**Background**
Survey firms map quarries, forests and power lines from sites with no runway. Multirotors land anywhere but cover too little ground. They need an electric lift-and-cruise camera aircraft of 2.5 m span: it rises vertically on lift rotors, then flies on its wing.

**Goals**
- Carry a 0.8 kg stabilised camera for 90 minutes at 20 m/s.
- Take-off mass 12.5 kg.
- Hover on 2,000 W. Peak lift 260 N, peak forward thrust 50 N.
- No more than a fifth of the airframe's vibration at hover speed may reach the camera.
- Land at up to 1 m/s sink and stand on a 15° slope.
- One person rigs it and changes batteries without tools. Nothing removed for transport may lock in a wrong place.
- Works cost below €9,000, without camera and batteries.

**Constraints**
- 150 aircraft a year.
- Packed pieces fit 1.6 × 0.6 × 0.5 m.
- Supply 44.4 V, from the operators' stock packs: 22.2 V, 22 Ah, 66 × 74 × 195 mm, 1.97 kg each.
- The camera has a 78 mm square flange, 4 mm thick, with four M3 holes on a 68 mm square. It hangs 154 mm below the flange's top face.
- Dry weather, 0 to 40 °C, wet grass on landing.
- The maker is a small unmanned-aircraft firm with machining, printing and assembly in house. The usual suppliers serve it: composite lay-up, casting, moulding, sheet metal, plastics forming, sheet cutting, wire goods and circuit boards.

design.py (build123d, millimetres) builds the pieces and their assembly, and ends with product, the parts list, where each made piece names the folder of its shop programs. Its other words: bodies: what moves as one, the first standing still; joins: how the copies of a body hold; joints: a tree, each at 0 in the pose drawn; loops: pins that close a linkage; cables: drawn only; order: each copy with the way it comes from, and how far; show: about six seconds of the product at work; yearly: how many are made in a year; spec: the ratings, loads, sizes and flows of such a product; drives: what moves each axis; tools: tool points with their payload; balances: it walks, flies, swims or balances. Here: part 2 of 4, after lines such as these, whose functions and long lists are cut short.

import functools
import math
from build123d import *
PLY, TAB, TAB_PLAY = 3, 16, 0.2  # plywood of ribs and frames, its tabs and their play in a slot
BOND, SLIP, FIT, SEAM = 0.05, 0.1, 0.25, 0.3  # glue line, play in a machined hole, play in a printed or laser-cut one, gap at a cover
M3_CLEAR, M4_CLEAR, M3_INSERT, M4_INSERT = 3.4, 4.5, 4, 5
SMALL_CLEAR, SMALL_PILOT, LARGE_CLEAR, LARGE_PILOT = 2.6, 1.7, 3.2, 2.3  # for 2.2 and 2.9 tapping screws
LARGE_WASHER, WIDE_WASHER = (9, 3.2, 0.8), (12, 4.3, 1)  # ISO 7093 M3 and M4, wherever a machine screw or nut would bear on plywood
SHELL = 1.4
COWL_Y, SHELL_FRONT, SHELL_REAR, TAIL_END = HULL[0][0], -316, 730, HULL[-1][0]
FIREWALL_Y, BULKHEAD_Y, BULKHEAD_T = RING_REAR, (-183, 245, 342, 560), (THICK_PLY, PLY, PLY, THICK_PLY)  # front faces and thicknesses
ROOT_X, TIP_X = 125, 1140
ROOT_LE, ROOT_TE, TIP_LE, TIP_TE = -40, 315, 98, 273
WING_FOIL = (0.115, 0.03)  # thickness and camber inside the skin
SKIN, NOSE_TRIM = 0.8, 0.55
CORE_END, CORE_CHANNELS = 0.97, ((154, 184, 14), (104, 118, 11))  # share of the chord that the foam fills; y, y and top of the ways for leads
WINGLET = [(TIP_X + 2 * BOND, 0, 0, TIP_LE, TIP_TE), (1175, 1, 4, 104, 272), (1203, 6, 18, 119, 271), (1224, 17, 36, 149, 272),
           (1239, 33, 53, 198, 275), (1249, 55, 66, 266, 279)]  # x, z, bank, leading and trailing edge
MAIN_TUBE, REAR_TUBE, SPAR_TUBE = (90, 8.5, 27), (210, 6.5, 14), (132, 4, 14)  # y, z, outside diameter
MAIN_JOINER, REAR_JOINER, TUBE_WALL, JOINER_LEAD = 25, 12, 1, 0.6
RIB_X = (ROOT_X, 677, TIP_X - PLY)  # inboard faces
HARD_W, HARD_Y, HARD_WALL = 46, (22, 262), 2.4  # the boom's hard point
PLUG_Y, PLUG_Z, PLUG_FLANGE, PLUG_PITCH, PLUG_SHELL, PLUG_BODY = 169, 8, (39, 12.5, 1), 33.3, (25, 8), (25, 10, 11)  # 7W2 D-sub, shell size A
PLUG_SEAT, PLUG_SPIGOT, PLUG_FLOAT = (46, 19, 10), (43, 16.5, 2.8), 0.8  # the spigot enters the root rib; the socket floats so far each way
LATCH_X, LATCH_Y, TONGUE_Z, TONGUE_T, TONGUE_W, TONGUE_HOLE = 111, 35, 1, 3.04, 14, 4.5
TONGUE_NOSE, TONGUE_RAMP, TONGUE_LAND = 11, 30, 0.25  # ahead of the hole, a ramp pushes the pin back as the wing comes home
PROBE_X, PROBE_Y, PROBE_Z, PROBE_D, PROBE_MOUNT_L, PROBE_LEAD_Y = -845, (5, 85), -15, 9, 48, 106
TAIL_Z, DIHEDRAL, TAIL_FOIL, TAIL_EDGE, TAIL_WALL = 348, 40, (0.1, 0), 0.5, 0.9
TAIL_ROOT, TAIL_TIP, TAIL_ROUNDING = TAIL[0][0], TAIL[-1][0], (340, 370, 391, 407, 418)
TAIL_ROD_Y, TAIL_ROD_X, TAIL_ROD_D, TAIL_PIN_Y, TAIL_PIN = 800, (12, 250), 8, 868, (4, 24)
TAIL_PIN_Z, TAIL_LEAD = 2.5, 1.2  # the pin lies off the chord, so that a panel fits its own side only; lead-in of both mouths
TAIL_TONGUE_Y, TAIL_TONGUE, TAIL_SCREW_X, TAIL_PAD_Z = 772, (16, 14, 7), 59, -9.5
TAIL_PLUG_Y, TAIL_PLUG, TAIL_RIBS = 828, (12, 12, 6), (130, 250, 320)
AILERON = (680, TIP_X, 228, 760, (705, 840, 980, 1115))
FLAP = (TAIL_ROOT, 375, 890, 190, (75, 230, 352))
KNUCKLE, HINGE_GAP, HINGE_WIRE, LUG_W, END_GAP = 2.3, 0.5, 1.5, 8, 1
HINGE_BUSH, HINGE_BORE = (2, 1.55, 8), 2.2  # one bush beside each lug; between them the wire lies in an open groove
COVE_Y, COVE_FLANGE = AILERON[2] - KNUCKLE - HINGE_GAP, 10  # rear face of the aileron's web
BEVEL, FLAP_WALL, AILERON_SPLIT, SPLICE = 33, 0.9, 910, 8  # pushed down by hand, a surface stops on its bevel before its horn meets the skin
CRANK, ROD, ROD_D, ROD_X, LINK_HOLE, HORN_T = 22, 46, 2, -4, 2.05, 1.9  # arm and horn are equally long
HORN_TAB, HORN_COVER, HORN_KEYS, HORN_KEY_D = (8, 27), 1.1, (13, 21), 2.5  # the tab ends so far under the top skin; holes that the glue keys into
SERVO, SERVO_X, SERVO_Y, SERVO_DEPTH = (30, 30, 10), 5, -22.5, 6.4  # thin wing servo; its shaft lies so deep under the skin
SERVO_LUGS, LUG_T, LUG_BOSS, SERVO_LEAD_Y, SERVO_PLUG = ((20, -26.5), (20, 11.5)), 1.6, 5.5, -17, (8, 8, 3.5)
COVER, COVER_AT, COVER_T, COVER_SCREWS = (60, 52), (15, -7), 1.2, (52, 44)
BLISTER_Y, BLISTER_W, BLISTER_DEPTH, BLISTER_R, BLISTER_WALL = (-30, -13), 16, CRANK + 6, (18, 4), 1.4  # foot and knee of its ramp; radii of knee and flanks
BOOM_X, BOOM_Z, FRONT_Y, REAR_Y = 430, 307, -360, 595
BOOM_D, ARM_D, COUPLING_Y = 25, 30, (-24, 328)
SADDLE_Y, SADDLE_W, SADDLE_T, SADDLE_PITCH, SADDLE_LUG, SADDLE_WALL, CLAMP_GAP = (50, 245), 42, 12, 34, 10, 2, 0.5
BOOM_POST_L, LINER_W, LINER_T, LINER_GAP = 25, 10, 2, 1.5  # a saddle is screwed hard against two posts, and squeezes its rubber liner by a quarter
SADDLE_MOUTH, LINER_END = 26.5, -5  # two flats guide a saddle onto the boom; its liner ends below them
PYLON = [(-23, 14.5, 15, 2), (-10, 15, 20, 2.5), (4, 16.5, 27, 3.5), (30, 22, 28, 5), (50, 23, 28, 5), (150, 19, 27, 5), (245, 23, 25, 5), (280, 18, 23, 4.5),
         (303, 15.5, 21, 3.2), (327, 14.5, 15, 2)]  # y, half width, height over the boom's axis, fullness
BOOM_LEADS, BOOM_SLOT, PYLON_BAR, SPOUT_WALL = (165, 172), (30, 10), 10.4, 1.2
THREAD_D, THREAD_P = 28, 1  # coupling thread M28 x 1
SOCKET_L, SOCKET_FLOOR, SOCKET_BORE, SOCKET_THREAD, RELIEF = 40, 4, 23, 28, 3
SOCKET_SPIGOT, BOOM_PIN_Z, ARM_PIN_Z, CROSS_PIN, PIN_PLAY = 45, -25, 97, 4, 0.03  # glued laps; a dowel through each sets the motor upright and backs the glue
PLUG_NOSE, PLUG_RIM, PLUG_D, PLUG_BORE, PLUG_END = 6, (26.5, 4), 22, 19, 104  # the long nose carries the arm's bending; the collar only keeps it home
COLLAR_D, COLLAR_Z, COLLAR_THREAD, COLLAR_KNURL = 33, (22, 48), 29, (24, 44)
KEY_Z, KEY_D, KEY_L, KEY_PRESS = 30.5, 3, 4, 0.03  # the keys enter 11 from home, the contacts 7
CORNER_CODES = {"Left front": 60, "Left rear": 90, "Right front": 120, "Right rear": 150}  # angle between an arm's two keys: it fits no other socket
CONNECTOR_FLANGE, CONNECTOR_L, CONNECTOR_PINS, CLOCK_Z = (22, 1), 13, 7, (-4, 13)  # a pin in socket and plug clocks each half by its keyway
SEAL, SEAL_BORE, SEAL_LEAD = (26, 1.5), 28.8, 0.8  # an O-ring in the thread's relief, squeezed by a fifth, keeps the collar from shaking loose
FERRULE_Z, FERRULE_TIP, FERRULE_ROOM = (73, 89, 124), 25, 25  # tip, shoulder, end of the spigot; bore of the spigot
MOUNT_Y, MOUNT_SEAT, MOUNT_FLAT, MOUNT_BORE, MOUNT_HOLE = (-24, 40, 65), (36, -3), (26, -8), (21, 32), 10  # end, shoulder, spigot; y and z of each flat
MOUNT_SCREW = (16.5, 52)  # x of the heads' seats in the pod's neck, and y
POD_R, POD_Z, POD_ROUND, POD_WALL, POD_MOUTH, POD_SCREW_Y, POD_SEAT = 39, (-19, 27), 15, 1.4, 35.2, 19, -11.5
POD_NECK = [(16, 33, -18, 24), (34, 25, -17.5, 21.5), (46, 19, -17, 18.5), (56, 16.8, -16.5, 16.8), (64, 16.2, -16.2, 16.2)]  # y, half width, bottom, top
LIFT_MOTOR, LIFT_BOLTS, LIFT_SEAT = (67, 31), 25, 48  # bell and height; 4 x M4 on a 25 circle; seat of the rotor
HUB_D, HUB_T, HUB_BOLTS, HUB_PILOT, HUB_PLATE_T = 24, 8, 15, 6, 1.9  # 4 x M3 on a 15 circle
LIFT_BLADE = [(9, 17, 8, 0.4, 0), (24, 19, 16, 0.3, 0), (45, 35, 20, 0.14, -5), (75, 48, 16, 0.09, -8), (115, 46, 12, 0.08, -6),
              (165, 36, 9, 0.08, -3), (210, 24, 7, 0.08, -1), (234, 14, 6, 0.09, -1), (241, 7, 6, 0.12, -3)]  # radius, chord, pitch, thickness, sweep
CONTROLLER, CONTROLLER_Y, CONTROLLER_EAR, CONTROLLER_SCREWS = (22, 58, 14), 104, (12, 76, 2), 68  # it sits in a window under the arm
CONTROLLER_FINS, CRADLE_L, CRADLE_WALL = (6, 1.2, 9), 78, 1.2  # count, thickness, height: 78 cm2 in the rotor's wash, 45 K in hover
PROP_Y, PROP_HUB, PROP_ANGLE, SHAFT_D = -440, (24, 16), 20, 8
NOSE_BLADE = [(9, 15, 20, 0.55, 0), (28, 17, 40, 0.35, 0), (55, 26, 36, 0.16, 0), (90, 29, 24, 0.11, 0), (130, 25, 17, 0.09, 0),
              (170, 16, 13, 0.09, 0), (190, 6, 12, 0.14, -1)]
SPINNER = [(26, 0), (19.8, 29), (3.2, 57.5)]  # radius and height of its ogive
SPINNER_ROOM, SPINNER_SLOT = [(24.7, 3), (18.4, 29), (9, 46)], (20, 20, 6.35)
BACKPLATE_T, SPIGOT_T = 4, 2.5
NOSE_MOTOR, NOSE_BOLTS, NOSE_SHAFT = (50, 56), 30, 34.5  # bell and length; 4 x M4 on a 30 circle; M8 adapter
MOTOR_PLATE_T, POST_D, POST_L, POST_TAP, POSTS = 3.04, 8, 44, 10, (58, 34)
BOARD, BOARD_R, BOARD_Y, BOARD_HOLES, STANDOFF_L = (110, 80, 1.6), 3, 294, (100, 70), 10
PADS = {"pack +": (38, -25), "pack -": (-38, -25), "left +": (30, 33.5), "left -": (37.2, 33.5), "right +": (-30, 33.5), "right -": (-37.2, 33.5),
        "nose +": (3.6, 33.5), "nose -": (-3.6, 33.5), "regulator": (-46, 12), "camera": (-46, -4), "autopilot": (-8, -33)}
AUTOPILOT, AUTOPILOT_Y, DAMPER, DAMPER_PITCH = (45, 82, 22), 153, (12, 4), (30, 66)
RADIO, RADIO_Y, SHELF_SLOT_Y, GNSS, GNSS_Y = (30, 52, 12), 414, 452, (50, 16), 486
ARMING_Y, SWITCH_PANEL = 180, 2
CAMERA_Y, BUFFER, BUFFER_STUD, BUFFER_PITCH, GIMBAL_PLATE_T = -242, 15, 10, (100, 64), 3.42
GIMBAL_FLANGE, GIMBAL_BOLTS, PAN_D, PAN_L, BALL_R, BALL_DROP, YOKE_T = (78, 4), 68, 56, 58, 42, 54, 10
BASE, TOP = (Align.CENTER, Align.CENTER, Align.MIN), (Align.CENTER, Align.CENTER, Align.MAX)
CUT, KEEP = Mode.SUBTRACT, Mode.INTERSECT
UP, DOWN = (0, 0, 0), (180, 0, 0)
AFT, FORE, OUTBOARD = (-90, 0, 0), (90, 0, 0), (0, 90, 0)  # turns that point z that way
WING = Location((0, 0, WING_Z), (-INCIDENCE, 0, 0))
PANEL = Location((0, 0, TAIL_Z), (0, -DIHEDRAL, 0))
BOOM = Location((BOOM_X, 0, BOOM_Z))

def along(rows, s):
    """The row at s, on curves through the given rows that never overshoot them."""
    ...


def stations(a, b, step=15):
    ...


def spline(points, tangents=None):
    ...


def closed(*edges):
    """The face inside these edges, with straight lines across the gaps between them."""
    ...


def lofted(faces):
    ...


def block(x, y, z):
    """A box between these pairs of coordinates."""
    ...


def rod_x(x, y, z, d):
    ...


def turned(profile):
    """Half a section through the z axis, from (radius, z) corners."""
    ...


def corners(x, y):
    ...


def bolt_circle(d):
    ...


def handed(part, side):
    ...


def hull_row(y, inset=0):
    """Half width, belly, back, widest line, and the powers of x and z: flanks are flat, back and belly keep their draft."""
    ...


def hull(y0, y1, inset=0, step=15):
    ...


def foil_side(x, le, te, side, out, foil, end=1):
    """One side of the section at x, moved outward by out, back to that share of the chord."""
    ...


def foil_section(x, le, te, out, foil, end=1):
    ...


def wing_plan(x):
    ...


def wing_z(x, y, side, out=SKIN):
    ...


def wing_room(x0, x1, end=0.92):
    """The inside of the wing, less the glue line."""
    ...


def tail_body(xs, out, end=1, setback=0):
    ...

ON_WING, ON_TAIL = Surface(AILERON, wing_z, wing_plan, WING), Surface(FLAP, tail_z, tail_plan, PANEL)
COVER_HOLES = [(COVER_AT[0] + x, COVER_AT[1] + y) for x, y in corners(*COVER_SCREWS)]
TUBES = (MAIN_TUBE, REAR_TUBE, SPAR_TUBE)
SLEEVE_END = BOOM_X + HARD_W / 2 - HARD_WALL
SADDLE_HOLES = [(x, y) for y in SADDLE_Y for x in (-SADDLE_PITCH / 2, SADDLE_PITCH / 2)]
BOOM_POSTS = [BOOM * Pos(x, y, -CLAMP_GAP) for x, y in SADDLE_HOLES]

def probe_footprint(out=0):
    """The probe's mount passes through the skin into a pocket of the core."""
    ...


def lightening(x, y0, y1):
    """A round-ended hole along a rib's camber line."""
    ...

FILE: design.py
def make_rib(k):  # at the root and at both ends of the aileron, drawn in y and z
    x = RIB_X[k] + PLY
    le, te = wing_plan(x)
    end = (COVE_Y - COVE_FLANGE - le) / (te - le) if x > AILERON[0] else CORE_END
    with BuildPart() as rib:
        with BuildSketch():
            add(Plane.YZ.offset(x).to_local_coords(foil_section(x, le, te, -BOND, WING_FOIL, end)))
            for y, z, d in [SPAR_TUBE] if k else TUBES:
                with Locations((y, z)):
                    Circle((d + FIT) / 2, mode=CUT)
            if k == 0:
                with Locations((PLUG_Y, PLUG_Z)):
                    Rectangle(PLUG_SPIGOT[0] + TAB_PLAY, PLUG_SPIGOT[1] + TAB_PLAY, mode=CUT)
                with Locations((LATCH_Y, TONGUE_Z + TONGUE_T / 2)):
                    Rectangle(TONGUE_W + TAB_PLAY, TONGUE_T + TAB_PLAY, mode=CUT)
            else:
                add([lightening(x, *hole) for hole in ((le + 16, 118), (154, 206)) if hole[1] - hole[0] > 15], mode=CUT)
        extrude(amount=PLY / 2, both=True)
    return rib.part


def make_core(side, k):  # rigid foam, glued to both skins all over: it keeps them from buckling and backs both seams. Its grooves open downward
    x = ((ROOT_X + PLY, BOOM_X - HARD_W / 2), (BOOM_X + HARD_W / 2, RIB_X[1]), (RIB_X[1] + PLY, RIB_X[2]))[k]
    through, high = (x[0] - 1, x[1] + 1), (-40, 40)
    groove = lambda end, y0, y1, top: block((x[0] - 1, end), (y0, y1), (high[0], top))
    with BuildPart() as core:
        add(wing_room(x[0] + BOND, x[1] - BOND, CORE_END))
        with BuildSketch(Plane.YZ.offset(through[0])):
            for y, z, d in [SPAR_TUBE] if k else TUBES:
                with Locations((y, z - 20)):
                    SlotCenterToCenter(40, d + FIT, rotation=90)
        extrude(amount=through[1] - through[0], mode=CUT)
        add(groove(min(through[1], AILERON[3]), *CORE_CHANNELS[0]), mode=CUT)
        if k == 0:
            add([groove(x[0] + PLUG_SEAT[2] + 4, y - half, y + half, high[1]) for y, half in ((PLUG_Y, PLUG_SEAT[0] / 2 + 1), (LATCH_Y, TONGUE_W))], mode=CUT)
        if k and side < 0:
            add(groove(min(through[1], 4 - PROBE_X), *CORE_CHANNELS[1]), mode=CUT)
        if k == 2:
            add(block(through, (COVE_Y - COVE_FLANGE - SEAM, ROOT_TE), high), mode=CUT)
            with Locations(ON_WING.servo * Pos(*COVER_AT, SERVO[2] / 2 + 3)):
                Box(COVER[0] + 8, COVER[1] + 8, 30, align=TOP, mode=CUT)
            if side < 0:
                extrude(Plane.XY.offset(2) * probe_footprint(FIT / 2), 30, dir=(0, 0, -1), mode=CUT)
    return handed(core.part, side)


def make_hard_point(side):  # box rib that carries the boom
    x = (BOOM_X - HARD_W / 2, BOOM_X + HARD_W / 2)
    inside, high = (x[0] + HARD_WALL, x[1] - HARD_WALL), (-20, 40)
    with BuildPart() as rib:
        add(block(x, HARD_Y, high))
        for y in between_seats(HARD_Y[0] + HARD_WALL, HARD_Y[1] - HARD_WALL, 6.5):
            add(block(inside, y, high), mode=CUT)
        add([rod_x(x, y, z, d + 2.8) for y, z, d in TUBES])
        add(wing_room(x[0] - 1, x[1] + 1), mode=KEEP)
        add([rod_x((x[0], SLEEVE_END), y, z, d + FIT) for y, z, d in TUBES[:2]] + [rod_x(x, *SPAR_TUBE[:2], SPAR_TUBE[2] + FIT)], mode=CUT)
        with BuildSketch(Plane.YZ.offset(BOOM_X)):
            with Locations((PLUG_Y, PLUG_Z)):
                SlotOverall(44, 14)
        extrude(amount=HARD_W, both=True, mode=CUT)
        add(rod_x((BOOM_X, x[1]), sum(CORE_CHANNELS[1][:2]) / 2 + 2, PLUG_Z, 7), mode=CUT)  # for the airspeed probe's lead
        tops = [WING.inverse() * post * Pos(0, 0, BOOM_POST_L) for post in BOOM_POSTS]
        with BuildSketch(*tops):  # the boom's posts hang from washers in the counterbores, and can't turn
            RegularPolygon((5.5 + FIT) / 2, 6, major_radius=False, rotation=30)
        extrude(amount=-BOOM_POST_L, mode=CUT)
        with Locations(tops):
            Cylinder(LARGE_WASHER[0] / 2 + SEAM, 40, align=BASE, mode=CUT)
    return handed(rib.part, side)


def make_wing_tip(side):  # a piece of its own, since a formed skin can't turn up
    def ring(x, out, end, setback=0):
        z, bank, le, te = along(WINGLET, x)
        return Location((x, 0, z), (0, -bank, 0)) * foil_section(0, le + setback, te, out, WING_FOIL, end)

    rows = [row[0] for row in WINGLET]
    xs = sorted([*rows, *((a + b) / 2 for a, b in zip(rows, rows[1:]))])
    with BuildPart() as tip:
        add(lofted([ring(x, SKIN, 1) for x in xs]))
        add(lofted([ring(x, -0.4, 0.84, 1.5) for x in (TIP_X + PLY, *xs[1:7])]), mode=CUT)
        add(rod_x((TIP_X - 1, TIP_X + PLY + 1), *SPAR_TUBE[:2], SPAR_TUBE[2] + FIT), mode=CUT)
        add([rod_x((TIP_X - 1, TIP_X + PLY + 1), y, 5, 9) for y in (165, 195)], mode=CUT)  # powder escapes
    return handed(tip.part, side)


def latch_tongue_blank():
    reach = ROOT_X + PLY - LATCH_X
    with BuildPart() as blank:
        with BuildSketch() as outline:
            with Locations((-TONGUE_NOSE, 0)):
                Rectangle(TONGUE_NOSE + reach, TONGUE_W, align=(Align.MIN, Align.CENTER))
            fillet(outline.vertices().group_by(Axis.X)[0], 2)
            with Locations((reach, 0)):
                Rectangle(8, TONGUE_W + 12, align=(Align.MIN, Align.CENTER))
            Circle(TONGUE_HOLE / 2, mode=CUT)
        extrude(amount=TONGUE_T / 2, both=True)
    return blank.part


def make_latch_tongue():
    with BuildPart() as tongue:
        add(latch_tongue_blank())
        split(bisect_by=Plane(Location((-TONGUE_NOSE, 0, TONGUE_T / 2 - TONGUE_LAND), (0, TONGUE_RAMP, 0))))
    return tongue.part


def make_probe_mount():
    x = -PROBE_X
    with BuildPart() as mount:
        extrude(Plane.XY.offset(2) * probe_footprint(), PROBE_Z - PROBE_D / 2 - 4)
        fillet(mount.edges().group_by(Axis.Z)[0], 5)
        with Locations(Location((x, PROBE_Y[1], PROBE_Z), FORE)):
            Cylinder((PROBE_D + FIT) / 2, 60, align=BASE, mode=CUT)
        add(block((x - 3, x + 3), (PROBE_Y[1] - 1, PROBE_LEAD_Y + 2), (PROBE_Z - 2.5, 3)), mode=CUT)
    return handed(mount.part, -1)


# ---- Control surfaces and their servos
def flap_section(s, x):
    """Across a control surface, about its hinge: a round knuckle, a bevelled face below it, and the section's tail."""
    chord, (sin, cos) = s.plan(x)[1] - s.y, (math.sin(math.radians(BEVEL)), math.cos(math.radians(BEVEL)))
    point = lambda y, z: Vector(x - s.horn_x, y, z)
    nose = point(-KNUCKLE * cos, -KNUCKLE * sin)
    foot = nose.Y + (nose.Z - s.z(x, 4, -1)) * sin / cos
    top = Edge.make_three_point_arc(point(0, KNUCKLE), point(chord / 2, s.z(x, chord / 2, 1)), point(chord, s.z(x, chord, 1)))
    bottom = Edge.make_line(point(chord, s.z(x, chord, -1)), point(foot, s.z(x, foot, -1)))
    return top, bottom, Edge.make_three_point_arc(nose, point(-KNUCKLE, 0), top @ 0)


def flap_room(s, x, wall=FLAP_WALL):
    top, bottom, _ = flap_section(s, x)
    a, b, c = top @ 0 + Vector(0, 3, -0.6), (top @ 1 + bottom @ 0) / 2, bottom @ 1
    sides = (b - c).length, (c - a).length, (a - b).length
    centre, inradius = (a * sides[0] + b * sides[1] + c * sides[2]) / sum(sides), (b - a).cross(c - a).length / sum(sides)
    a, b, c = (centre + (p - centre) * (1 - wall / inradius) for p in (a, b, c))
    blunt = 1.4 / (a - c).length
    return Face(Wire.make_polygon([a, b + (a - b) * blunt, b + (c - b) * blunt, c]))


def horn_tab(s):
    """The two upper corners of a horn, in y and z about the hinge."""
    return [(y, s.z(s.horn_x, y, 1) - HORN_COVER) for y in HORN_TAB]


def horn_keys(s):
    return [(y, s.z(s.horn_x, y, 1) - HORN_COVER - 3.4) for y in HORN_KEYS]


def bush_places(s):
    """Where each hinge bush begins, along the hinge."""
    return [x - s.horn_x + (LUG_W + END_GAP) / 2 for x in s.lugs]


def control_surface(s, x0, x1, spigot=0):
    """The length between x0 and x1, with a spigot at its outer end (1) or open for one at its inner end (-1)."""
    ends = [x0 - 1 if spigot < 0 else x0 + 1.2, *([s.horn_x - 4, s.horn_x + 4] if x0 < s.horn_x else []), x1 - 1.2]
    with BuildPart() as flap:
        add(lofted([closed(*flap_section(s, x)) for x in (x0, x1)]))
        if spigot > 0:
            add(lofted([flap_room(s, x, FLAP_WALL + 2 * BOND) for x in (x1 - 1, x1 + SPLICE)]))
        for a, b in zip(ends[::2], ends[1::2]):
            add(lofted([flap_room(s, x) for x in (a, b)]), mode=CUT)
        for x in (x0, x1):  # powder escapes
            add(rod_x((x - s.horn_x - SPLICE - 1, x - s.horn_x + SPLICE + 1), 9, (s.z(x, 9, 1) + s.z(x, 9, -1)) / 2, 5), mode=CUT)
        add(rod_x((x0 - s.horn_x, x1 - s.horn_x), 0, 0, HINGE_BORE), mode=CUT)
        grooves = [x0 - s.horn_x, *(x + end for x in bush_places(s) if x0 < x + s.horn_x < x1 for end in (0, HINGE_BUSH[2])), x1 - s.horn_x]
        with Locations(Rot(-45, 0, 0)):  # open forward and down, where it doesn't show
            add([block(x, (-HINGE_BORE / 2, HINGE_BORE / 2), (-2 * KNUCKLE, 0)) for x in zip(grooves[::2], grooves[1::2])], mode=CUT)
        with Locations([(x - s.horn_x, 0, 0) for x in s.lugs]):
            Box(LUG_W + END_GAP, 2 * (KNUCKLE + HINGE_GAP), 40, mode=CUT)
        with BuildSketch(Plane.YZ):
            (front, front_top), (rear, rear_top) = horn_tab(s)
            Polygon((front - FIT / 2, -CRANK), (rear + FIT / 2, -CRANK), (rear + FIT / 2, rear_top), (front - FIT / 2, front_top + BOND), align=None)
        extrude(amount=(HORN_T + FIT) / 2, both=True, mode=CUT)
    return flap.part


def hinge_lugs(s, lugs):
    """The fixed knuckles, about the hinge."""
    web = -KNUCKLE - HINGE_GAP
    with BuildPart() as knuckles:
        with BuildSketch([Plane.YZ.offset(x - s.horn_x) for x in lugs]):
            Circle(KNUCKLE)
            Polygon((web - 0.6, 1), (web - 0.6, -4), (web, -4), (0, -KNUCKLE + 0.3), (0, 1), align=None)
            Circle((HINGE_WIRE + FIT) / 2, mode=CUT)
        extrude(amount=LUG_W / 2, both=True)
    return knuckles.part


def make_aileron(side, outer):  # two lengths, spliced and glued, since the whole is longer than the powder bed
    span = (AILERON_SPLIT, AILERON[1] - END_GAP, -1) if outer else (AILERON[0] + END_GAP, AILERON_SPLIT, 1)
    return handed(control_surface(ON_WING, *span), side)


def make_aileron_web(side, outer):  # closes the wing ahead of the aileron and carries its hinge
    x0, x1 = (AILERON_SPLIT, AILERON[1]) if outer else (AILERON[0], AILERON_SPLIT)
    rear, wall, flange = COVE_Y, 1.3, COVE_FLANGE

    def channel(x):
        side_of = lambda way: [(x, rear, wing_z(x, rear, way, -BOND)), (x, rear - flange, wing_z(x, rear - flange, way, -BOND)),
                               (x, rear - flange, wing_z(x, rear - flange, way, -wall)), (x, rear - wall, wing_z(x, rear - wall, way, -wall))]
        return Face(Wire.make_polygon(side_of(1) + side_of(-1)[::-1]))

    with BuildPart() as web:
        add(lofted([channel(x) for x in (x0, x1)]))
        with Locations(ON_WING.hinge):
            add(hinge_lugs(ON_WING, [x for x in ON_WING.lugs if x0 < x < x1]))
    return handed(web.part, side)


def make_tail_flap(side):
    return handed(control_surface(ON_TAIL, FLAP[0] + END_GAP, FLAP[1] - END_GAP), side)


def make_hinge_wire(sizes):
    with BuildPart() as wire:
        Cylinder(HINGE_WIRE / 2, sizes[1] - sizes[0] - END_GAP, rotation=OUTBOARD)
    return wire.part


def make_horn(s):  # drawn in y and z about the hinge
    front, rear = horn_tab(s)
    with BuildPart() as horn:
        with BuildSketch():
            Polygon(front, (front[0], -15), (0, -CRANK + 2.9), (0, -CRANK - 2.9), (rear[0], -16), rear, align=None)
            with Locations((0, -CRANK)):
                Circle(3)
                Circle(LINK_HOLE / 2, mode=CUT)
            with Locations(horn_keys(s)):
                Circle(HORN_KEY_D / 2, mode=CUT)
        extrude(amount=HORN_T / 2, both=True)
    return horn.part


PUSHROD_BEND, PUSHROD_END = 2, 4.5  # centre-line radius; how far the legs reach past the middle of arm and horn
PUSHROD_THREAD, PUSHROD_NUT = 3.7, 1.3  # both legs are threaded M2; a lock nut stands so far from that middle


def make_pushrod():
    with BuildPart() as pushrod:
        with BuildLine() as path:
            FilletPolyline((PUSHROD_END, 0), (ROD_X, 0), (ROD_X, ROD), (PUSHROD_END, ROD), radius=PUSHROD_BEND)
        with BuildSketch(Plane.YZ.offset(PUSHROD_END)):
            Circle(ROD_D / 2)
        sweep(path=path.line)
    return pushrod.part


def servo_seat():
    """The plate and bosses that carry a servo and its cover, about the servo's shaft."""
    with BuildPart() as seat:
        with Locations((*COVER_AT, -SERVO_DEPTH - 2)):
            Box(COVER[0] + 5, COVER[1] + 5, 5.5, align=BASE)
        with Locations([(x, y, -SERVO_DEPTH) for x, y in (*COVER_HOLES, *SERVO_LUGS)]):
            Cylinder(3.4, 9, align=BASE)
        with Locations([(x, y, 0) for x, y in SERVO_LUGS]):
            Cylinder(3.4, LUG_T / 2 + LUG_BOSS, align=BASE)
        with Locations([(x, y, -SERVO_DEPTH) for x, y in SERVO_LUGS]):
            Box(12, 11, SERVO_DEPTH + LUG_T / 2 + 1.5, align=BASE)
    return seat.part


def servo_bay():
    """The room in that seat for cover, servo, arm and screws."""
    with BuildPart() as bay:
        with BuildSketch(Plane.XY.offset(COVER_T - SERVO_DEPTH)):
            with Locations(COVER_AT):
                RectangleRounded(COVER[0] + 2 * SEAM, COVER[1] + 2 * SEAM, 3.3)
        extrude(amount=-5)
        add(block((-8, SERVO_X + SERVO[0] + SEAM), (SERVO_Y - SEAM, SERVO_Y + SERVO[1] + SEAM), (-SERVO_DEPTH, SERVO[2] / 2 + SEAM)))
        add(block((-8, SERVO_X), (0, 13), (-SERVO_DEPTH, 0)))
        with Locations([(x, y, LUG_T / 2) for x, y in SERVO_LUGS]):
            Box(8.6, 8, SERVO_DEPTH + LUG_T / 2, align=TOP)
            Cylinder(SMALL_PILOT / 2, LUG_BOSS + 0.2, align=BASE)
        with Locations([(x, y, -SERVO_DEPTH) for x, y in COVER_HOLES]):
            Cylinder(SMALL_PILOT / 2, 9.2, align=BASE)
    return bay.part


def make_servo_frame(side):
    with BuildPart() as frame:
        with Locations(ON_WING.servo):
            add(servo_seat())
            add(servo_bay(), mode=CUT)
        add(wing_room(AILERON[3] - 40, AILERON[3] + 70), mode=KEEP)
    return handed(frame.part, side)


def blister(inset, base, rear):
    """The bulge over a servo's arm, from the plane z = base down."""
    (front, knee), half, depth = BLISTER_Y, BLISTER_W / 2 - inset, BLISTER_DEPTH - inset
    slope = (knee - front) / (BLISTER_DEPTH - SERVO_DEPTH)
    ramp = lambda z: (front + inset * math.hypot(1, slope) - slope * (z + SERVO_DEPTH), z)
    with BuildPart() as bulge:
        with BuildSketch(Plane.YZ) as side:
            Polygon(ramp(base), ramp(-depth), (rear, -depth), (rear, base), align=None)
            fillet(side.vertices().group_by(Axis.Y)[0].sort_by(Axis.X)[0], BLISTER_R[0] - inset)
        extrude(amount=half, both=True)
        fillet(bulge.edges().filter_by(lambda e: abs(e.center().X) > 1 and e.center().Z < base - 1 and e.center().Y < rear - 1), BLISTER_R[1] - inset)
    return bulge.part


def make_servo_cover(side):  # with a blister over the arm, open to the rear
    rear = COVER_AT[1] + COVER[1] / 2
    with BuildPart() as cover:
        with BuildSketch(Plane.XY.offset(-SERVO_DEPTH)):
            with Locations(COVER_AT):
                RectangleRounded(*COVER, 3)
            with Locations(COVER_HOLES):
                Circle(SMALL_CLEAR / 2, mode=CUT)
        extrude(amount=COVER_T)
        add(blister(0, COVER_T / 2 - SERVO_DEPTH, rear))
        add(blister(BLISTER_WALL, COVER_T - SERVO_DEPTH, rear + 1), mode=CUT)
    return handed(cover.part, side)


# ---- Tail
def tail_plug_pocket(x, play):
    wide, high = TAIL_PLUG[1] / 2 + play, TAIL_PLUG[2] / 2 + play
    return block(x, (TAIL_PLUG_Y - wide, TAIL_PLUG_Y + wide), (-high, high))


@functools.cache
def tail_panel():
    web, high = FLAP[2] - KNUCKLE - HINGE_GAP, (-20, 20)
    length, wide, thick = TAIL_TONGUE
    with BuildPart() as room:
        add(tail_body((*stations(TAIL_ROOT + 1.5, TAIL_ROUNDING[0], 48), *TAIL_ROUNDING[1:4]), TAIL_EDGE - TAIL_WALL, 0.8, 1))
        add(block((0, FLAP[1] + 1.2), (web - 1.2, TAIL_END), high), mode=CUT)
        add(block((0, TAIL_ROD_X[1]), (TAIL_ROD_Y - 0.5, TAIL_ROD_Y + 0.5), high), mode=CUT)
        add(rod_x((0, TAIL_ROD_X[1] + 1.5), TAIL_ROD_Y, 0, TAIL_ROD_D + 2.4), mode=CUT)
        add([block((x - 0.5, x + 0.5), (TAIL_ROD_Y, FLAP[2]), high) - rod_x((0, TAIL_TIP), TAIL_PLUG_Y, 0, 10) for x in TAIL_RIBS], mode=CUT)
        add(block((0, TAIL_ROOT + length + 2), (TAIL_TONGUE_Y - wide / 2 - 2, TAIL_TONGUE_Y + wide / 2 + 2), high), mode=CUT)
        add(rod_x((0, TAIL_ROOT + TAIL_PIN[1] / 2 + 1.5), TAIL_PIN_Y, TAIL_PIN_Z, TAIL_PIN[0] + 3), mode=CUT)
        add(tail_plug_pocket((0, TAIL_ROOT + TAIL_PLUG[0] + 1.5), 1.5), mode=CUT)
        with Locations(ON_TAIL.servo):
            add(servo_seat(), mode=CUT)
    with BuildPart() as panel:
        add(tail_body((*stations(TAIL_ROOT, TAIL_ROUNDING[0], 48), *TAIL_ROUNDING[1:], TAIL_TIP), TAIL_EDGE))
        add(room.part, mode=CUT)
        add(block((0, FLAP[1]), (web, TAIL_END), high), mode=CUT)
        with Locations(ON_TAIL.hinge):
            add(hinge_lugs(ON_TAIL, ON_TAIL.lugs))
        with Locations(ON_TAIL.servo):
            add(servo_bay(), mode=CUT)
        with Locations((TAIL_SCREW_X, TAIL_TONGUE_Y, TAIL_PAD_Z)):
            Cylinder(5, 4, align=BASE)
            Cylinder(M3_CLEAR / 2, 8, align=BASE, mode=CUT)
        add(block((0, TAIL_ROOT + length + SEAM), (TAIL_TONGUE_Y - wide / 2 - SEAM, TAIL_TONGUE_Y + wide / 2 + SEAM), (-thick / 2, thick / 2 + SEAM)), mode=CUT)
        add(rod_x((0, TAIL_ROD_X[1]), TAIL_ROD_Y, 0, TAIL_ROD_D + FIT), mode=CUT)
        add(rod_x((0, TAIL_ROOT + TAIL_PIN[1] / 2), TAIL_PIN_Y, TAIL_PIN_Z, TAIL_PIN[0] + FIT), mode=CUT)
        add([tail_plug_pocket((0, TAIL_ROOT + TAIL_PLUG[0]), FIT / 2), rod_x((0, TAIL_ROOT + TAIL_PLUG[0] + 3), TAIL_PLUG_Y, 0, 4.5)], mode=CUT)
        add([rod_x((0, TAIL_ROOT + 3), y, 0, 8) for y in (TAIL_ROD_Y - 13, TAIL_PLUG_Y + 20)], mode=CUT)  # powder escapes
    return panel.part


def make_tail_panel(side):
    return handed(tail_panel(), side)


def make_tail_cone():  # the socket block of both tail panels; its spigot is glued into the shells
    face, spigot, wall = TAIL_ROOT - 0.2, 18, 1.2
    length, wide, thick = TAIL_TONGUE
    pair = lambda solid: [solid.moved(PANEL), solid.moved(PANEL).mirror(Plane.YZ)]
    with BuildPart() as cone:
        add(hull(SHELL_REAR + SEAM, TAIL_END, step=7))
        add(hull(SHELL_REAR - spigot, SHELL_REAR + 5, SHELL + 2 * BOND))
        add(pair(tail_body((12, face), TAIL_EDGE)))
        add(hull(SHELL_REAR + 3, TAIL_END - 30, wall), mode=CUT)
        add(hull(TAIL_END - 31, TAIL_END - 3, 2 * wall), mode=CUT)
        add(hull(SHELL_REAR - spigot - 1, SHELL_REAR + 4, SHELL + wall + 0.2), mode=CUT)
        add(pair(tail_body((14, face - 2), TAIL_EDGE - wall, 0.8)), mode=CUT)
        add(pair(rod_x((1, face - 1), TAIL_ROD_Y, 0, TAIL_ROD_D + 4)))
        add(block((-1, 1), (TAIL_ROD_Y - 6, TAIL_ROD_Y + 6), (hull_row(TAIL_ROD_Y, 0.7)[1], TAIL_Z + 4)))
        add(pair(rod_x((face - 14, face - 1), TAIL_PIN_Y, TAIL_PIN_Z, TAIL_PIN[0] + 4)))
        add(pair(block((face - 1, TAIL_ROOT + length), (TAIL_TONGUE_Y - wide / 2, TAIL_TONGUE_Y + wide / 2), (-thick / 2, thick / 2))))
        add(pair(Solid.make_cylinder(M3_INSERT / 2, 20, Plane((TAIL_SCREW_X, TAIL_TONGUE_Y, -10)))), mode=CUT)
        add(pair(rod_x((TAIL_ROD_X[0] - 1, TAIL_ROOT), TAIL_ROD_Y, 0, TAIL_ROD_D + FIT)), mode=CUT)
        add(pair(rod_x((face - 15, TAIL_ROOT), TAIL_PIN_Y, TAIL_PIN_Z, TAIL_PIN[0] + FIT)), mode=CUT)
        for y, z, d in ((TAIL_ROD_Y, 0, TAIL_ROD_D + FIT), (TAIL_PIN_Y, TAIL_PIN_Z, TAIL_PIN[0] + FIT)):
            add(pair(Solid.make_cone(d / 2 - TAIL_LEAD, d / 2 + 2 * TAIL_LEAD, 3 * TAIL_LEAD, Plane((face - 2 * TAIL_LEAD, y, z), z_dir=(1, 0, 0)))), mode=CUT)
        add(pair(tail_plug_pocket((face - 4, TAIL_ROOT), 2)), mode=CUT)  # the servo's socket hangs on its lead: it is drawn out here and plugged by hand
    return cone.part


# ---- Boom, about its axis under the wing's leading edge
def arch(y, half, base, crown, n):
    """A section across y that stands on the line z = base and is the squarer."""
    angles = [math.pi * k / 16 for k in range(17)]
    radii = [(abs(math.cos(t)) ** n + abs(math.sin(t)) ** n) ** (-1 / n) for t in angles]
    return closed(spline([Vector(half * r * math.cos(t), y, base + (crown - base) * r * math.sin(t)) for r, t in zip(radii, angles)]))


def between_seats(front, rear, half):
    """The three lengths ahead of, between and behind the boom's seats."""
    return (front, SADDLE_Y[0] - half), (SADDLE_Y[0] + half, SADDLE_Y[1] - half), (SADDLE_Y[1] + half, rear)

def make_pylon(side):  # seats the boom and blends it into both edges of the wing
    def shadow(x):
        under = foil_side(x, *wing_plan(x), -1, SKIN + 0.4, WING_FOIL)
        aft, fore = under @ 1 + Vector(0, SEAM, 0), under @ 0
        return closed(under, Edge.make_line(aft, aft + Vector(0, 0, 40)), Edge.make_line(fore + Vector(0, 0, 40), fore + Vector(0, 0, 20)))

    def body(y0, y1, inset):
        rows = [(y, *along(PYLON, y)) for y in stations(y0, y1, 7)]
        return lofted([arch(y, half - inset, CLAMP_GAP + inset, high - inset, fullness) for y, half, high, fullness in rows])

    lead_y = sum(BOOM_LEADS) / 2
    deck = along(PYLON, lead_y)[0] - 0.8
    with BuildPart() as pylon:
        add(body(PYLON[0][0], PYLON[-1][0], 0))
        for y0, y1 in between_seats(14, 285, SADDLE_T / 2 + 1):
            add(body(y0, y1, 1.3), mode=CUT)
        add(block((-deck, deck), (lead_y - BOOM_SLOT[0] / 2 - 2, lead_y + BOOM_SLOT[0] / 2 + 2), (BOOM_D / 2 - 1, BOOM_D)))
        add(lofted([shadow(BOOM_X - 40), shadow(BOOM_X + 40)]).moved(BOOM.inverse() * WING), mode=CUT)
        with BuildSketch(Plane.XY.offset(SADDLE_LUG)):  # a bar over each seat passes the skin and bears on the hard point
            with Locations([(0, y) for y in SADDLE_Y]):
                SlotCenterToCenter(SADDLE_PITCH, PYLON_BAR)
        extrude(amount=16)
        add(wing_room(BOOM_X - 40, BOOM_X + 40).moved(BOOM.inverse() * WING), mode=CUT)
        Cylinder(BOOM_D / 2, 800, rotation=AFT, mode=CUT)
        for y0, y1 in between_seats(*COUPLING_Y, SADDLE_T / 2):  # the boom bears only over the saddles
            with Locations(Location((0, y0, 0), AFT)):
                Cylinder(BOOM_D / 2 + SEAM, y1 - y0, align=BASE, mode=CUT)
        for inset, length, mode in ((SEAM / 2, 3, Mode.ADD), (SEAM / 2 + SPOUT_WALL, BOOM_D, CUT)):  # a spout locates the boom and keeps the leads off its carbon edge
            with BuildSketch(Plane.XY.offset(BOOM_D / 2 - 2.2)):
                with Locations((0, lead_y)):
                    SlotOverall(BOOM_SLOT[0] - 2 * inset, BOOM_SLOT[1] - 2 * inset, rotation=90)
            extrude(amount=length, mode=mode)
        with Locations(SADDLE_HOLES):
            Cylinder(3.4, 60, mode=CUT)
    return handed(pylon.part, side)


def saddle_outline():
    with BuildSketch() as seat:
        Circle(BOOM_D / 2 + LINER_GAP)
        Rectangle(SADDLE_MOUTH, SADDLE_W, mode=KEEP)
        fillet(seat.vertices(), 6)
    with BuildSketch() as outline:
        Circle(BOOM_D / 2 + LINER_GAP + SADDLE_WALL)
        Rectangle(SADDLE_W, 2 * SADDLE_LUG)
        under = outline.vertices().filter_by_position(Axis.Y, -SADDLE_LUG - 1, 1 - SADDLE_LUG).sort_by(Axis.X)
        fillet(under[1:3], 4)
        fillet(outline.vertices().filter_by(lambda v: abs(v.X) > SADDLE_W / 2 - 1 and v.Y < 0), 1)
        add(seat.sketch, mode=CUT)
        with Locations((0, -CLAMP_GAP)):
            Rectangle(2 * SADDLE_W, BOOM_D, align=(Align.CENTER, Align.MIN), mode=CUT)
    return outline.sketch


def make_saddle():
    with BuildPart() as saddle:
        extrude(saddle_outline(), SADDLE_T / 2, both=True)
        with GridLocations(SADDLE_PITCH, 0, 2, 1):
            Cylinder(M3_CLEAR / 2, BOOM_D, rotation=AFT, mode=CUT)
    return saddle.part


def make_saddle_liner():  # drawn unsqueezed
    with BuildPart() as liner:
        with BuildSketch():
            Circle(BOOM_D / 2 + LINER_T)
            Circle(BOOM_D / 2, mode=CUT)
            with Locations((0, LINER_END)):
                Rectangle(SADDLE_W, BOOM_D, align=(Align.CENTER, Align.MIN), mode=CUT)
        extrude(amount=LINER_W / 2, both=True)
    return liner.part


# The arm coupling's pieces share one axis, z, which starts at the boom's end and points away from the wing.
LEAD, EDGE = 0.5, 0.3  # lead-in chamfers, broken edges
THREAD_ROOT = THREAD_D - 1.6
PLUG_FACE, MATING_Z = SOCKET_L + PLUG_RIM[1], SOCKET_FLOOR + CONNECTOR_FLANGE[1]


def radial(z, angle=0, r=0):
    """A place on the coupling whose z points away from the axis."""
    return Rot(0, 0, angle) * Location((r, 0, z), OUTBOARD)


def cross_hole(z):
    return Pos(0, 0, z) * rod_x((-ARM_D, ARM_D), 0, 0, CROSS_PIN + PIN_PLAY)


def make_arm_socket(code):  # its spigot is glued into the boom's bare bore
    spigot, way, bore, outer = (BOOM_D - 2 * TUBE_WALL - SLIP) / 2, PLUG_BORE / 2, SOCKET_BORE / 2, THREAD_D / 2
    with BuildPart() as socket:
        revolve(turned([(way, -SOCKET_SPIGOT), (spigot - LEAD, -SOCKET_SPIGOT), (spigot, LEAD - SOCKET_SPIGOT), (spigot, 0), (outer - EDGE, 0), (outer, EDGE),
                        (outer, SOCKET_THREAD - RELIEF), (THREAD_ROOT / 2, SOCKET_THREAD - RELIEF), (THREAD_ROOT / 2, SOCKET_THREAD), (outer, SOCKET_THREAD),
                        (outer, SOCKET_L - 0.8), (outer - 0.8, SOCKET_L), (bore + LEAD, SOCKET_L), (bore, SOCKET_L - LEAD), (bore, SOCKET_FLOOR), (way, SOCKET_FLOOR)]), Axis.Z)
        with BuildSketch(radial(KEY_Z), radial(KEY_Z, code)):  # the keys' slots
            with Locations((-SOCKET_L / 2, 0)):
                SlotCenterToCenter(SOCKET_L, KEY_D + SLIP)
        extrude(amount=THREAD_D, mode=CUT)
        with Locations(radial(CLOCK_Z[0])):
            Cylinder((KEY_D - KEY_PRESS) / 2, THREAD_D, align=BASE, mode=CUT)
        add(cross_hole(BOOM_PIN_Z), mode=CUT)
    return socket.part


def make_arm_plug():
    nose, shank, rim, bore = (SOCKET_BORE - 0.05) / 2, PLUG_D / 2, PLUG_RIM[0] / 2, PLUG_BORE / 2
    with BuildPart() as plug:
        revolve(turned([(bore, PLUG_NOSE), (nose - LEAD, PLUG_NOSE), (nose, PLUG_NOSE + LEAD), (nose, SOCKET_L), (rim, SOCKET_L), (rim, PLUG_FACE), (shank, PLUG_FACE),
                        (shank, PLUG_END - LEAD), (shank - LEAD, PLUG_END), (bore, PLUG_END)]), Axis.Z)
        with Locations([radial(CLOCK_Z[1]), *(radial(KEY_Z, angle) for angle in (0, *CORNER_CODES.values()))]):  # its second key goes into one of four holes
            Cylinder((KEY_D - KEY_PRESS) / 2, THREAD_D, align=BASE, mode=CUT)
        add(cross_hole(ARM_PIN_Z), mode=CUT)
    return plug.part


def make_collar():  # knurled for the hand
    (z0, z1), outer, thread, seal, lip = COLLAR_Z, COLLAR_D / 2, THREAD_D / 2, SEAL_BORE / 2, PLUG_D / 2 + 0.15
    with BuildPart() as collar:
        revolve(turned([(seal + SEAL_LEAD, z0), (outer - LEAD, z0), (outer, z0 + LEAD), (outer, z1 - 2), (outer - 2, z1), (lip, z1), (lip, PLUG_FACE), (thread + EDGE, PLUG_FACE),
                        (thread + EDGE, PLUG_FACE - RELIEF), (thread, PLUG_FACE - RELIEF), (thread, COLLAR_THREAD), (seal, COLLAR_THREAD + thread - seal),
                        (seal, z0 + 2 * SEAL_LEAD)]), Axis.Z)
    return collar.part


def make_ferrule():  # the plug stops on its inner shoulder
    (tip, shoulder, end), spigot, bore = FERRULE_Z, (ARM_D - 2 * TUBE_WALL - SLIP) / 2, (PLUG_D + SLIP) / 2
    with BuildPart() as ferrule:
        revolve(turned([(bore, tip), (FERRULE_TIP / 2, tip), (ARM_D / 2, shoulder - 3), (ARM_D / 2, shoulder), (spigot, shoulder), (spigot, end - LEAD), (spigot - LEAD, end),
                        (FERRULE_ROOM / 2, end), (FERRULE_ROOM / 2, PLUG_END + 2), (PLUG_BORE / 2, PLUG_END + 2), (PLUG_BORE / 2, PLUG_END), (bore, PLUG_END)]), Axis.Z)
        add(cross_hole(ARM_PIN_Z), mode=CUT)
    return ferrule.part


def make_motor_mount():  # about the motor's axis; two screws hold its spigot in the arm
    (end, shoulder, tip), spigot = MOUNT_Y, (ARM_D - 2 * TUBE_WALL - SLIP) / 2
    with BuildPart() as mount:
        revolve(Rot(*AFT) * turned([(0, end), (ARM_D / 2, end), (ARM_D / 2, shoulder), (spigot, shoulder), (spigot, tip - LEAD), (spigot - LEAD, tip),
                                    (MOUNT_BORE[0] / 2, tip), (MOUNT_BORE[0] / 2, MOUNT_BORE[1]), (0, MOUNT_BORE[1])]), Axis.Y)
        add(block((-ARM_D, ARM_D), (end, MOUNT_SEAT[0]), (MOUNT_SEAT[1], ARM_D)), mode=CUT)
        add(block((-ARM_D, ARM_D), (end, MOUNT_FLAT[0]), (-ARM_D, MOUNT_FLAT[1])), mode=CUT)
        Cylinder(MOUNT_HOLE / 2, ARM_D, mode=CUT)
        with Locations(bolt_circle(LIFT_BOLTS)):
            Cylinder(M4_CLEAR / 2, ARM_D, mode=CUT)
        with Locations((0, -POD_SCREW_Y), (0, POD_SCREW_Y)):
            Cylinder(1.5, ARM_D, mode=CUT)
        add(rod_x((-ARM_D, ARM_D), MOUNT_SCREW[1], 0, 3), mode=CUT)
    return mount.part


def make_pod():
    low, high = POD_Z
    with BuildPart() as pod:
        with BuildSketch(Plane.XZ) as bowl:
            with Locations((0, low)):
                Rectangle(POD_R, high - low, align=Align.MIN)
            fillet(bowl.vertices().group_by(Axis.X)[-1].sort_by(Axis.Y)[0], POD_ROUND)
            fillet(bowl.vertices().group_by(Axis.Y)[-1].sort_by(Axis.X)[-1], 2.5)
        revolve(axis=Axis.Z)
        add(lofted([Face(Wire([Edge.make_ellipse(half, (top - bottom) / 2, Plane((0, y, (top + bottom) / 2), x_dir=(1, 0, 0), z_dir=(0, 1, 0)))])) for y, half, bottom, top in POD_NECK]))
        with BuildSketch(Plane.XZ) as room:
            Polygon((0, low + POD_WALL), (POD_R - POD_WALL, low + POD_WALL), (POD_R - POD_WALL, high - 6), (POD_MOUTH, high - 3), (POD_MOUTH, high + 1), (0, high + 1), align=None)
            fillet(room.vertices().group_by(Axis.Y)[0].sort_by(Axis.X)[-1], POD_ROUND - POD_WALL)
        revolve(axis=Axis.Z, mode=CUT)
        Cylinder(ARM_D / 2 + 0.15, MOUNT_Y[2], rotation=AFT, align=BASE, mode=CUT)
        with Locations([(0, y, low + 1) for y in (-POD_SCREW_Y, POD_SCREW_Y)]):
            Cylinder(4.6, MOUNT_FLAT[1] - low - 1, align=BASE)
            Cylinder(M3_CLEAR / 2, 30, mode=CUT)
        with Locations([(0, y, POD_SEAT) for y in (-POD_SCREW_Y, POD_SCREW_Y)]):
            Cylinder(3.2, 10, align=TOP, mode=CUT)
        with Locations([(x, y, low) for x, y in bolt_circle(LIFT_BOLTS)]):  # ways to the motor screws, which also drain the pod
            Cylinder(4.2, 6, mode=CUT)
        add(rod_x((-POD_R, POD_R), MOUNT_SCREW[1], 0, M3_CLEAR), mode=CUT)
        add([rod_x(x, MOUNT_SCREW[1], 0, 6.4) for x in ((-POD_R, -MOUNT_SCREW[0]), (MOUNT_SCREW[0], POD_R))], mode=CUT)
    return pod.part


def controller_outline(out=0):
    """A lift controller's case and ears, from below."""
    with BuildSketch() as outline:
        for size in (CONTROLLER, CONTROLLER_EAR):
            RectangleRounded(size[0] + 2 * out, size[1] + 2 * out, 2 + out)
    return outline.sketch


CONTROLLER_SEAT = CONTROLLER_EAR[2] - CONTROLLER[2]  # height of the ears' seats; the case's top is on the arm's axis


def make_cradle():  # lines the arm round its window, and takes the controller's screws
    r = ARM_D / 2 - TUBE_WALL - SLIP
    with BuildPart() as cradle:
        with BuildSketch(Plane.XZ):
            Circle(r)
            Circle(r - CRADLE_WALL, mode=CUT)
            with Locations((0, CONTROLLER_SEAT + 4)):
                Rectangle(ARM_D, ARM_D, align=(Align.CENTER, Align.MAX))
            Circle(r, mode=KEEP)
        extrude(amount=CRADLE_L / 2, both=True)
        with Locations([(0, y, CONTROLLER_SEAT) for y in (-CONTROLLER_SCREWS / 2, CONTROLLER_SCREWS / 2)]):
            Cylinder(3.4, 8.5, align=BASE)
            Cylinder(LARGE_PILOT / 2, 8.5, align=BASE, mode=CUT)
        with Locations((0, 0, SEAM)):
            Box(CONTROLLER[0] + 2 * SEAM, CONTROLLER[1] + 2 * SEAM, ARM_D, align=TOP, mode=CUT)
        add(block((-ARM_D, ARM_D), (-CRADLE_L, CRADLE_L), (-ARM_D, CONTROLLER_SEAT)), mode=CUT)
    return cradle.part


def make_hub_plate():
    with BuildPart() as plate:
        with BuildSketch():
            Circle(HUB_D / 2)
            with Locations(bolt_circle(HUB_BOLTS)):
                Circle(M3_CLEAR / 2, mode=CUT)
        extrude(amount=HUB_PLATE_T)
    return plate.part


# ---- Nose drive, about its axis: z points forward
def make_motor_plate():
    with BuildPart() as plate:
        with BuildSketch() as outline:
            Circle(NOSE_BOLTS / 2 + 7)
            for x, y in corners(*POSTS)[2:]:
                SlotCenterPoint((0, 0), (x, y), POST_D + 4)
            Circle(7, mode=CUT)
            with GridLocations(*POSTS, 2, 2):
                Circle(M4_CLEAR / 2, mode=CUT)
            with Locations(bolt_circle(NOSE_BOLTS)):
                Circle(M4_CLEAR / 2, mode=CUT)
        extrude(amount=MOTOR_PLATE_T)
    return plate.part


def make_post():  # tapped M4 at both ends
    with BuildPart() as post:
        Cylinder(POST_D / 2, POST_L, align=BASE)
        chamfer(post.edges().filter_by(GeomType.CIRCLE), EDGE)
        with Locations(Location((0, 0, 0)), Location((0, 0, POST_L), DOWN)):
            Cylinder(2, POST_TAP, align=BASE, mode=CUT)
            Cylinder(1.65, POST_TAP + 3, align=BASE, mode=CUT)
    return post.part


def make_backplate():
    rim, spigot, bore, step = SPINNER[0][0], SPINNER_ROOM[0][0] - 0.03, (SHAFT_D + SLIP) / 2, BACKPLATE_T - SPIGOT_T
    with BuildPart() as plate:
        revolve(turned([(bore, 0), (rim, 0), (rim, step), (spigot, step), (spigot, BACKPLATE_T - LEAD), (spigot - LEAD, BACKPLATE_T), (bore, BACKPLATE_T)]), Axis.Z)
    return plate.part


def make_spinner():
    with BuildPart() as spinner:
        with BuildSketch(Plane.XZ):
            with BuildLine():
                ThreePointArc(*SPINNER)
                Polyline(SPINNER[2], (M3_CLEAR / 2, SPINNER[2][1]), (M3_CLEAR / 2, SPINNER_ROOM[2][1]), SPINNER_ROOM[2])
                ThreePointArc(*SPINNER_ROOM)
                Polyline(SPINNER_ROOM[0], (SPINNER_ROOM[0][0], 0), SPINNER[0])
            make_face()
        revolve(axis=Axis.Z)
        with BuildSketch(Plane.YZ):  # for the blades
            RectangleRounded(SPINNER_SLOT[0], 2 * SPINNER_SLOT[1], SPINNER_SLOT[2])
        extrude(amount=SPINNER[0][0] + 1, both=True, mode=CUT)
    return spinner.part


# ---- Board and camera mount
def make_board():
    with BuildPart() as board:
        with BuildSketch():
            RectangleRounded(*BOARD[:2], BOARD_R)
            with GridLocations(*BOARD_HOLES, 2, 2):
                Circle(1.6, mode=CUT)
            with Locations([at for name, at in PADS.items() if name[-1] in "+-" and "pack" not in name]):  # XT60 sockets of the three drive feeds
                Circle(2.25, mode=CUT)
        extrude(amount=BOARD[2])
    return board.part


def make_damper():
    with BuildPart() as damper:
        Cylinder(DAMPER[0] / 2, DAMPER[1], align=BASE)
    return damper.part


def make_gimbal_plate():
    with BuildPart() as plate:
        with BuildSketch():
            RectangleRounded(BUFFER_PITCH[0] + BUFFER, GIMBAL_FLANGE[0] + 2, 7)
            RectangleRounded(GIMBAL_BOLTS + 10, GIMBAL_BOLTS - 20, 14, mode=CUT)
            with GridLocations(*BUFFER_PITCH, 2, 2):
                Circle(M4_CLEAR / 2, mode=CUT)
            with GridLocations(GIMBAL_BOLTS, GIMBAL_BOLTS, 2, 2):
                Circle(1.5, mode=CUT)
        extrude(amount=GIMBAL_PLATE_T)
    return plate.part


# ---- Bought parts
HEADS = {"ISO4762": {3: (5.5, 3, 2.5)}, "ISO7380": {3: (5.7, 1.65, 2), 4: (7.6, 2.2, 2.5)}, "TAPPING": {2.2: (4.2, 1.8, 1.3), 2.9: (5.5, 2.4, 1.8)}}  # across, high, key
LOCK_NUTS = {2: (4, 1.6, 2.2), 3: (5.5, 2.4, 4), 4: (7, 3.2, 5), 8: (13, 6.8, 9.2)}  # ISO 10511: across flats, height of the hexagon, and over the nylon ring
POST_Y = FIREWALL_Y - WIDE_WASHER[2]
NOSE_BASE_Y = POST_Y - POST_L - MOTOR_PLATE_T
BACKPLATE_Y = PROP_Y + PROP_HUB[1] / 2 + BACKPLATE_T
NOSE_SEAT = NOSE_BASE_Y - BACKPLATE_Y
BEARING, BEARING_Z = (8, 16, 5), 1.5  # 688ZZ, two in each motor


def make_screw(kind, d, length):
    across, high, key = HEADS[kind][d]
    with BuildPart() as screw:
        Cylinder(across / 2, high, align=BASE)
        fillet(screw.edges().group_by(Axis.Z)[-1], 0.3 if kind == "ISO4762" else 0.7 * high if kind == "ISO7380" else 0.4 * high)
        Cylinder(d / 2, length, align=TOP)
        chamfer(screw.edges().group_by(Axis.Z)[0], 0.3 * d if kind == "TAPPING" else 0.12 * d)
        with BuildSketch(Plane.XY.offset(high)):
            if kind == "TAPPING":
                with PolarLocations(0, 2, angular_range=180):
                    Rectangle(1.4 * key, 0.5)
            else:
                RegularPolygon(key / 2, 6, major_radius=False)
        extrude(amount=-0.55 * high, mode=CUT)
    return screw.part


def make_thumb_screw():
    with BuildPart() as screw:
        with Locations((0, 0, 7.5)):
            Cylinder(6, 2.5, align=TOP)
        chamfer(screw.edges().filter_by(GeomType.CIRCLE), 0.3)
        with Locations((0, 0, 6.25)), PolarLocations(6, 34):
            Box(0.6, 0.6, 2.5, rotation=(0, 0, 45), mode=CUT)
        Cylinder(3, 6, align=BASE)
        Cylinder(1.5, 10, align=TOP)
    return screw.part


def make_hexagon(flats, high, bore):
    """A nut or standoff."""
    with BuildPart() as nut:
        with BuildSketch():
            RegularPolygon(flats / 2, 6, major_radius=False)
            Circle(bore / 2, mode=CUT)
        extrude(amount=high)
    return nut.part


def make_lock_nut(d):
    flats, hexagon, high = LOCK_NUTS[d]
    with BuildPart() as nut:
        Cylinder(0.47 * flats, high, align=BASE)
        fillet(nut.edges().group_by(Axis.Z)[-1], 0.07 * flats)
        add(make_hexagon(flats, hexagon, d))
        Cylinder(d / 2, high, align=BASE, mode=CUT)
    return nut.part


def make_large_washer(size):
    d, hole, t = size
    with BuildPart() as washer:
        Cylinder(d / 2, t, align=BASE)
        fillet(washer.edges().filter_by(GeomType.CIRCLE).sort_by(Axis.Z)[-1], 0.2 * t)
        Hole(hole / 2)
    return washer.part


def make_seal():
    with BuildPart() as seal:
        Torus(sum(SEAL) / 2, SEAL[1] / 2)
    return seal.part


def make_tube(d, bore, length, align=BASE):
    """A cut length of tube, or a washer, insert, bearing or pin."""
    with BuildPart() as tube:
        Cylinder(d / 2, length, align=align)
        if bore:
            Cylinder(bore / 2, length, align=align, mode=CUT)
    return tube.part


def make_joiner(d):
    with BuildPart() as joiner:
        Cylinder(d / 2, JOINER_L, align=BASE)
        chamfer(joiner.edges().filter_by(GeomType.CIRCLE), JOINER_LEAD)
        Cylinder(d / 2 - TUBE_WALL, JOINER_L, align=BASE, mode=CUT)
    return joiner.part


def make_boom_tube():
    y0, y1 = COUPLING_Y
    with BuildPart() as tube:
        with Locations(Location((0, y0, 0), AFT)):
            add(make_tube(BOOM_D, BOOM_D - 2 * TUBE_WALL, y1 - y0))
        with BuildSketch():  # the leads come in here
            with Locations((0, sum(BOOM_LEADS) / 2)):
                SlotOverall(*BOOM_SLOT, rotation=90)
        extrude(amount=BOOM_D, mode=CUT)
        with Locations((0, y0 - BOOM_PIN_Z), (0, y1 + BOOM_PIN_Z)):
            add(cross_hole(0), mode=CUT)
    return tube.part


def make_arm_tube(length):  # y points up
    window = controller_outline(SEAM)
    with BuildPart() as tube:
        add(make_tube(ARM_D, ARM_D - 2 * TUBE_WALL, length))
        add(rod_x((-ARM_D, ARM_D), 0, length + MOUNT_Y[1] - MOUNT_SCREW[1], M3_CLEAR), mode=CUT)
        add(cross_hole(ARM_PIN_Z - FERRULE_Z[1]), mode=CUT)
        extrude(Pos(0, 0, length + MOUNT_Y[1] - CONTROLLER_Y) * (Plane.XZ * window), ARM_D, dir=(0, -1, 0), mode=CUT)  # for the controller
    return tube.part


def make_stator(size, bolts):
    """An outrunner's base, bearing tube and wound stack, with the leads' outlet toward y."""
    d, high = size
    with BuildPart() as stator:
        Cylinder(d / 2 - 3, 6, align=BASE)
        add(block((-5, 5), (0, d / 2 + 1), (0, 6)))
        with BuildSketch(Plane.XY.offset(9)):
            Circle(d / 2 - 3.6)
            with PolarLocations(d / 2 - 7, 24 if d > 60 else 12):
                Rectangle(10, 1.6, mode=CUT)
        extrude(amount=high - 15)
        Cylinder(BEARING[1] / 2 + 2, high - 4, align=BASE)
        Cylinder(BEARING[1] / 2 - 1.5, high, align=BASE, mode=CUT)
        Cylinder(BEARING[1] / 2, BEARING_Z + BEARING[2], align=BASE, mode=CUT)
        with Locations((0, 0, high - 4)):
            Cylinder(BEARING[1] / 2, BEARING[2], align=TOP, mode=CUT)
        with Locations(bolt_circle(bolts)):
            Cylinder(2, 6, align=BASE, mode=CUT)
    return stator.part


def bell(size, seat, boss):
    """An outrunner's magnet bell with its shaft, clip and propeller seat."""
    (d, high), shaft = size, BEARING[0] / 2
    with BuildPart() as rotor:
        revolve(turned([(0, 0.5), (shaft + 1.2, 0.5), (shaft + 1.2, BEARING_Z), (shaft, BEARING_Z), (shaft, high - 4), (shaft + 1.2, high - 4), (shaft + 1.2, high - 3),
                        (d / 2 - 3.3, high - 3), (d / 2 - 3.3, 7), (d / 2, 7), (d / 2, high - 2), (d / 2 - 2, high), (boss / 2, high), (boss / 2, seat), (0, seat)]), Axis.Z)
        with Locations((0, 0, high)), PolarLocations((d / 2 + boss / 2 - 4) / 2, 6):
            Cylinder((d - boss) / 4 - 4, 7, mode=CUT)
    return rotor.part


def make_lift_bell():
    with BuildPart() as rotor:
        add(bell(LIFT_MOTOR, LIFT_SEAT, HUB_D - 2))
        with Locations((0, 0, LIFT_SEAT)):
            Cylinder(HUB_PILOT / 2 - 0.03, HUB_T - 2, align=BASE)
            with Locations(bolt_circle(HUB_BOLTS)):
                Cylinder(1.5, 8, align=TOP, mode=CUT)
    return rotor.part


def make_nose_bell():
    with BuildPart() as rotor:
        add(bell(NOSE_MOTOR, NOSE_SEAT, 20))
        with Locations((0, 0, NOSE_SEAT)):
            Cylinder(SHAFT_D / 2, NOSE_SHAFT, align=BASE)
        with Locations((0, 0, NOSE_SEAT + NOSE_SHAFT)):
            Cylinder(1.5, 8, align=TOP, mode=CUT)
    return rotor.part


def propeller(rows, hub, bore):
    """Two blades along x that turn anticlockwise and pull toward z."""
    def section(r):
        chord, pitch, thick, lean = along(rows, r)
        return Location((r, lean, hub[1] / 2), (pitch + 180, 0, 0)) * foil_section(0, -chord / 2, chord / 2, 0.25, (thick, -0.03))

    radii = sorted({*(row[0] for row in rows), *((a[0] + b[0]) / 2 for a, b in zip(rows, rows[1:]))})
    blade = lofted([section(r) for r in radii])
    with BuildPart() as prop:
        Cylinder(hub[0] / 2, hub[1], align=BASE)
        with PolarLocations(0, 2):
            add(blade)
        Cylinder(bore / 2, 3 * hub[1], mode=CUT)
    return prop.part


def make_lift_rotor(hand):
    with BuildPart() as rotor:
        add(propeller(LIFT_BLADE, (HUB_D, HUB_T), HUB_PILOT))
        for z, align in ((0, TOP), (HUB_T, BASE)):
            with Locations((0, 0, z)):
                Cylinder(HUB_D / 2 + 0.5, 3, align=align, mode=CUT)
        with Locations(bolt_circle(HUB_BOLTS)):
            Cylinder(1.6, 3 * HUB_T, mode=CUT)
    return handed(rotor.part, hand)


def make_nose_propeller():
    return propeller(NOSE_BLADE, PROP_HUB, SHAFT_D + SLIP)


def make_module(size):
    """A potted or cased electronic unit, standing on z = 0."""
    with BuildPart() as case:
        Box(*size, align=BASE)
        fillet(case.edges().filter_by(Axis.Z), 2)
        chamfer(case.edges().group_by(Axis.Z)[-1], 0.8)
    return case.part


def make_lift_controller():
    count, thick, high = CONTROLLER_FINS
    with BuildPart() as case:
        with BuildSketch():
            RectangleRounded(*CONTROLLER[:2], 2)
        extrude(amount=-CONTROLLER[2])
        with BuildSketch(Plane.XY.offset(CONTROLLER_SEAT)):
            add(controller_outline())
            with GridLocations(0, CONTROLLER_SCREWS, 1, 2):
                Circle(LARGE_CLEAR / 2, mode=CUT)
        extrude(amount=-CONTROLLER_EAR[2])
        with BuildSketch(Plane.YZ):
            with Locations((0, -CONTROLLER[2])):
                Trapezoid(CONTROLLER[1] - 4, high, 60, rotation=180, align=(Align.CENTER, Align.MIN))
        fin = extrude(amount=thick / 2, both=True, mode=Mode.PRIVATE)
        with GridLocations((CONTROLLER[0] - thick) / (count - 1), 0, count, 1):
            add(fin)
    return case.part


def make_autopilot():
    with BuildPart() as case:
        add(make_module(AUTOPILOT))
        with Locations((0, 8, AUTOPILOT[2])), GridLocations(17, 11, 2, 4):  # keyed sockets
            Box(12, 5, 5, align=TOP, mode=CUT)
    return case.part


def make_gnss():
    with BuildPart() as puck:
        Cylinder(GNSS[0] / 2, GNSS[1], align=BASE)
        fillet(puck.edges().group_by(Axis.Z)[-1], 5)
    return puck.part


def make_switch_body():
    with BuildPart() as body:
        revolve(turned([(0, -18), (5, -18), (5, -12), (6, -12), (6, 0), (7, 0), (7, 0.7), (6.2, 1.5), (4.6, 1.5), (4.6, -2.6), (0, -2.6)]), Axis.Z)
        with Locations((-2.5, 0, -18), (2.5, 0, -18)):
            Box(0.5, 2.2, 5, align=TOP)
        add(rod_x((-3, 3), 0, -21, 1.2), mode=CUT)
    return body.part


def make_switch_button():
    with BuildPart() as button:
        with Locations((0, 0, -1)):
            Cylinder(4.5, 2.8, align=BASE)
        fillet(button.edges().sort_by(Axis.Z)[-1], 0.25)
    return button.part


def make_switch_nut():
    with BuildPart() as nut:
        with Locations((0, 0, -SWITCH_PANEL - 3)):
            add(make_hexagon(14, 3, 12.08))
    return nut.part
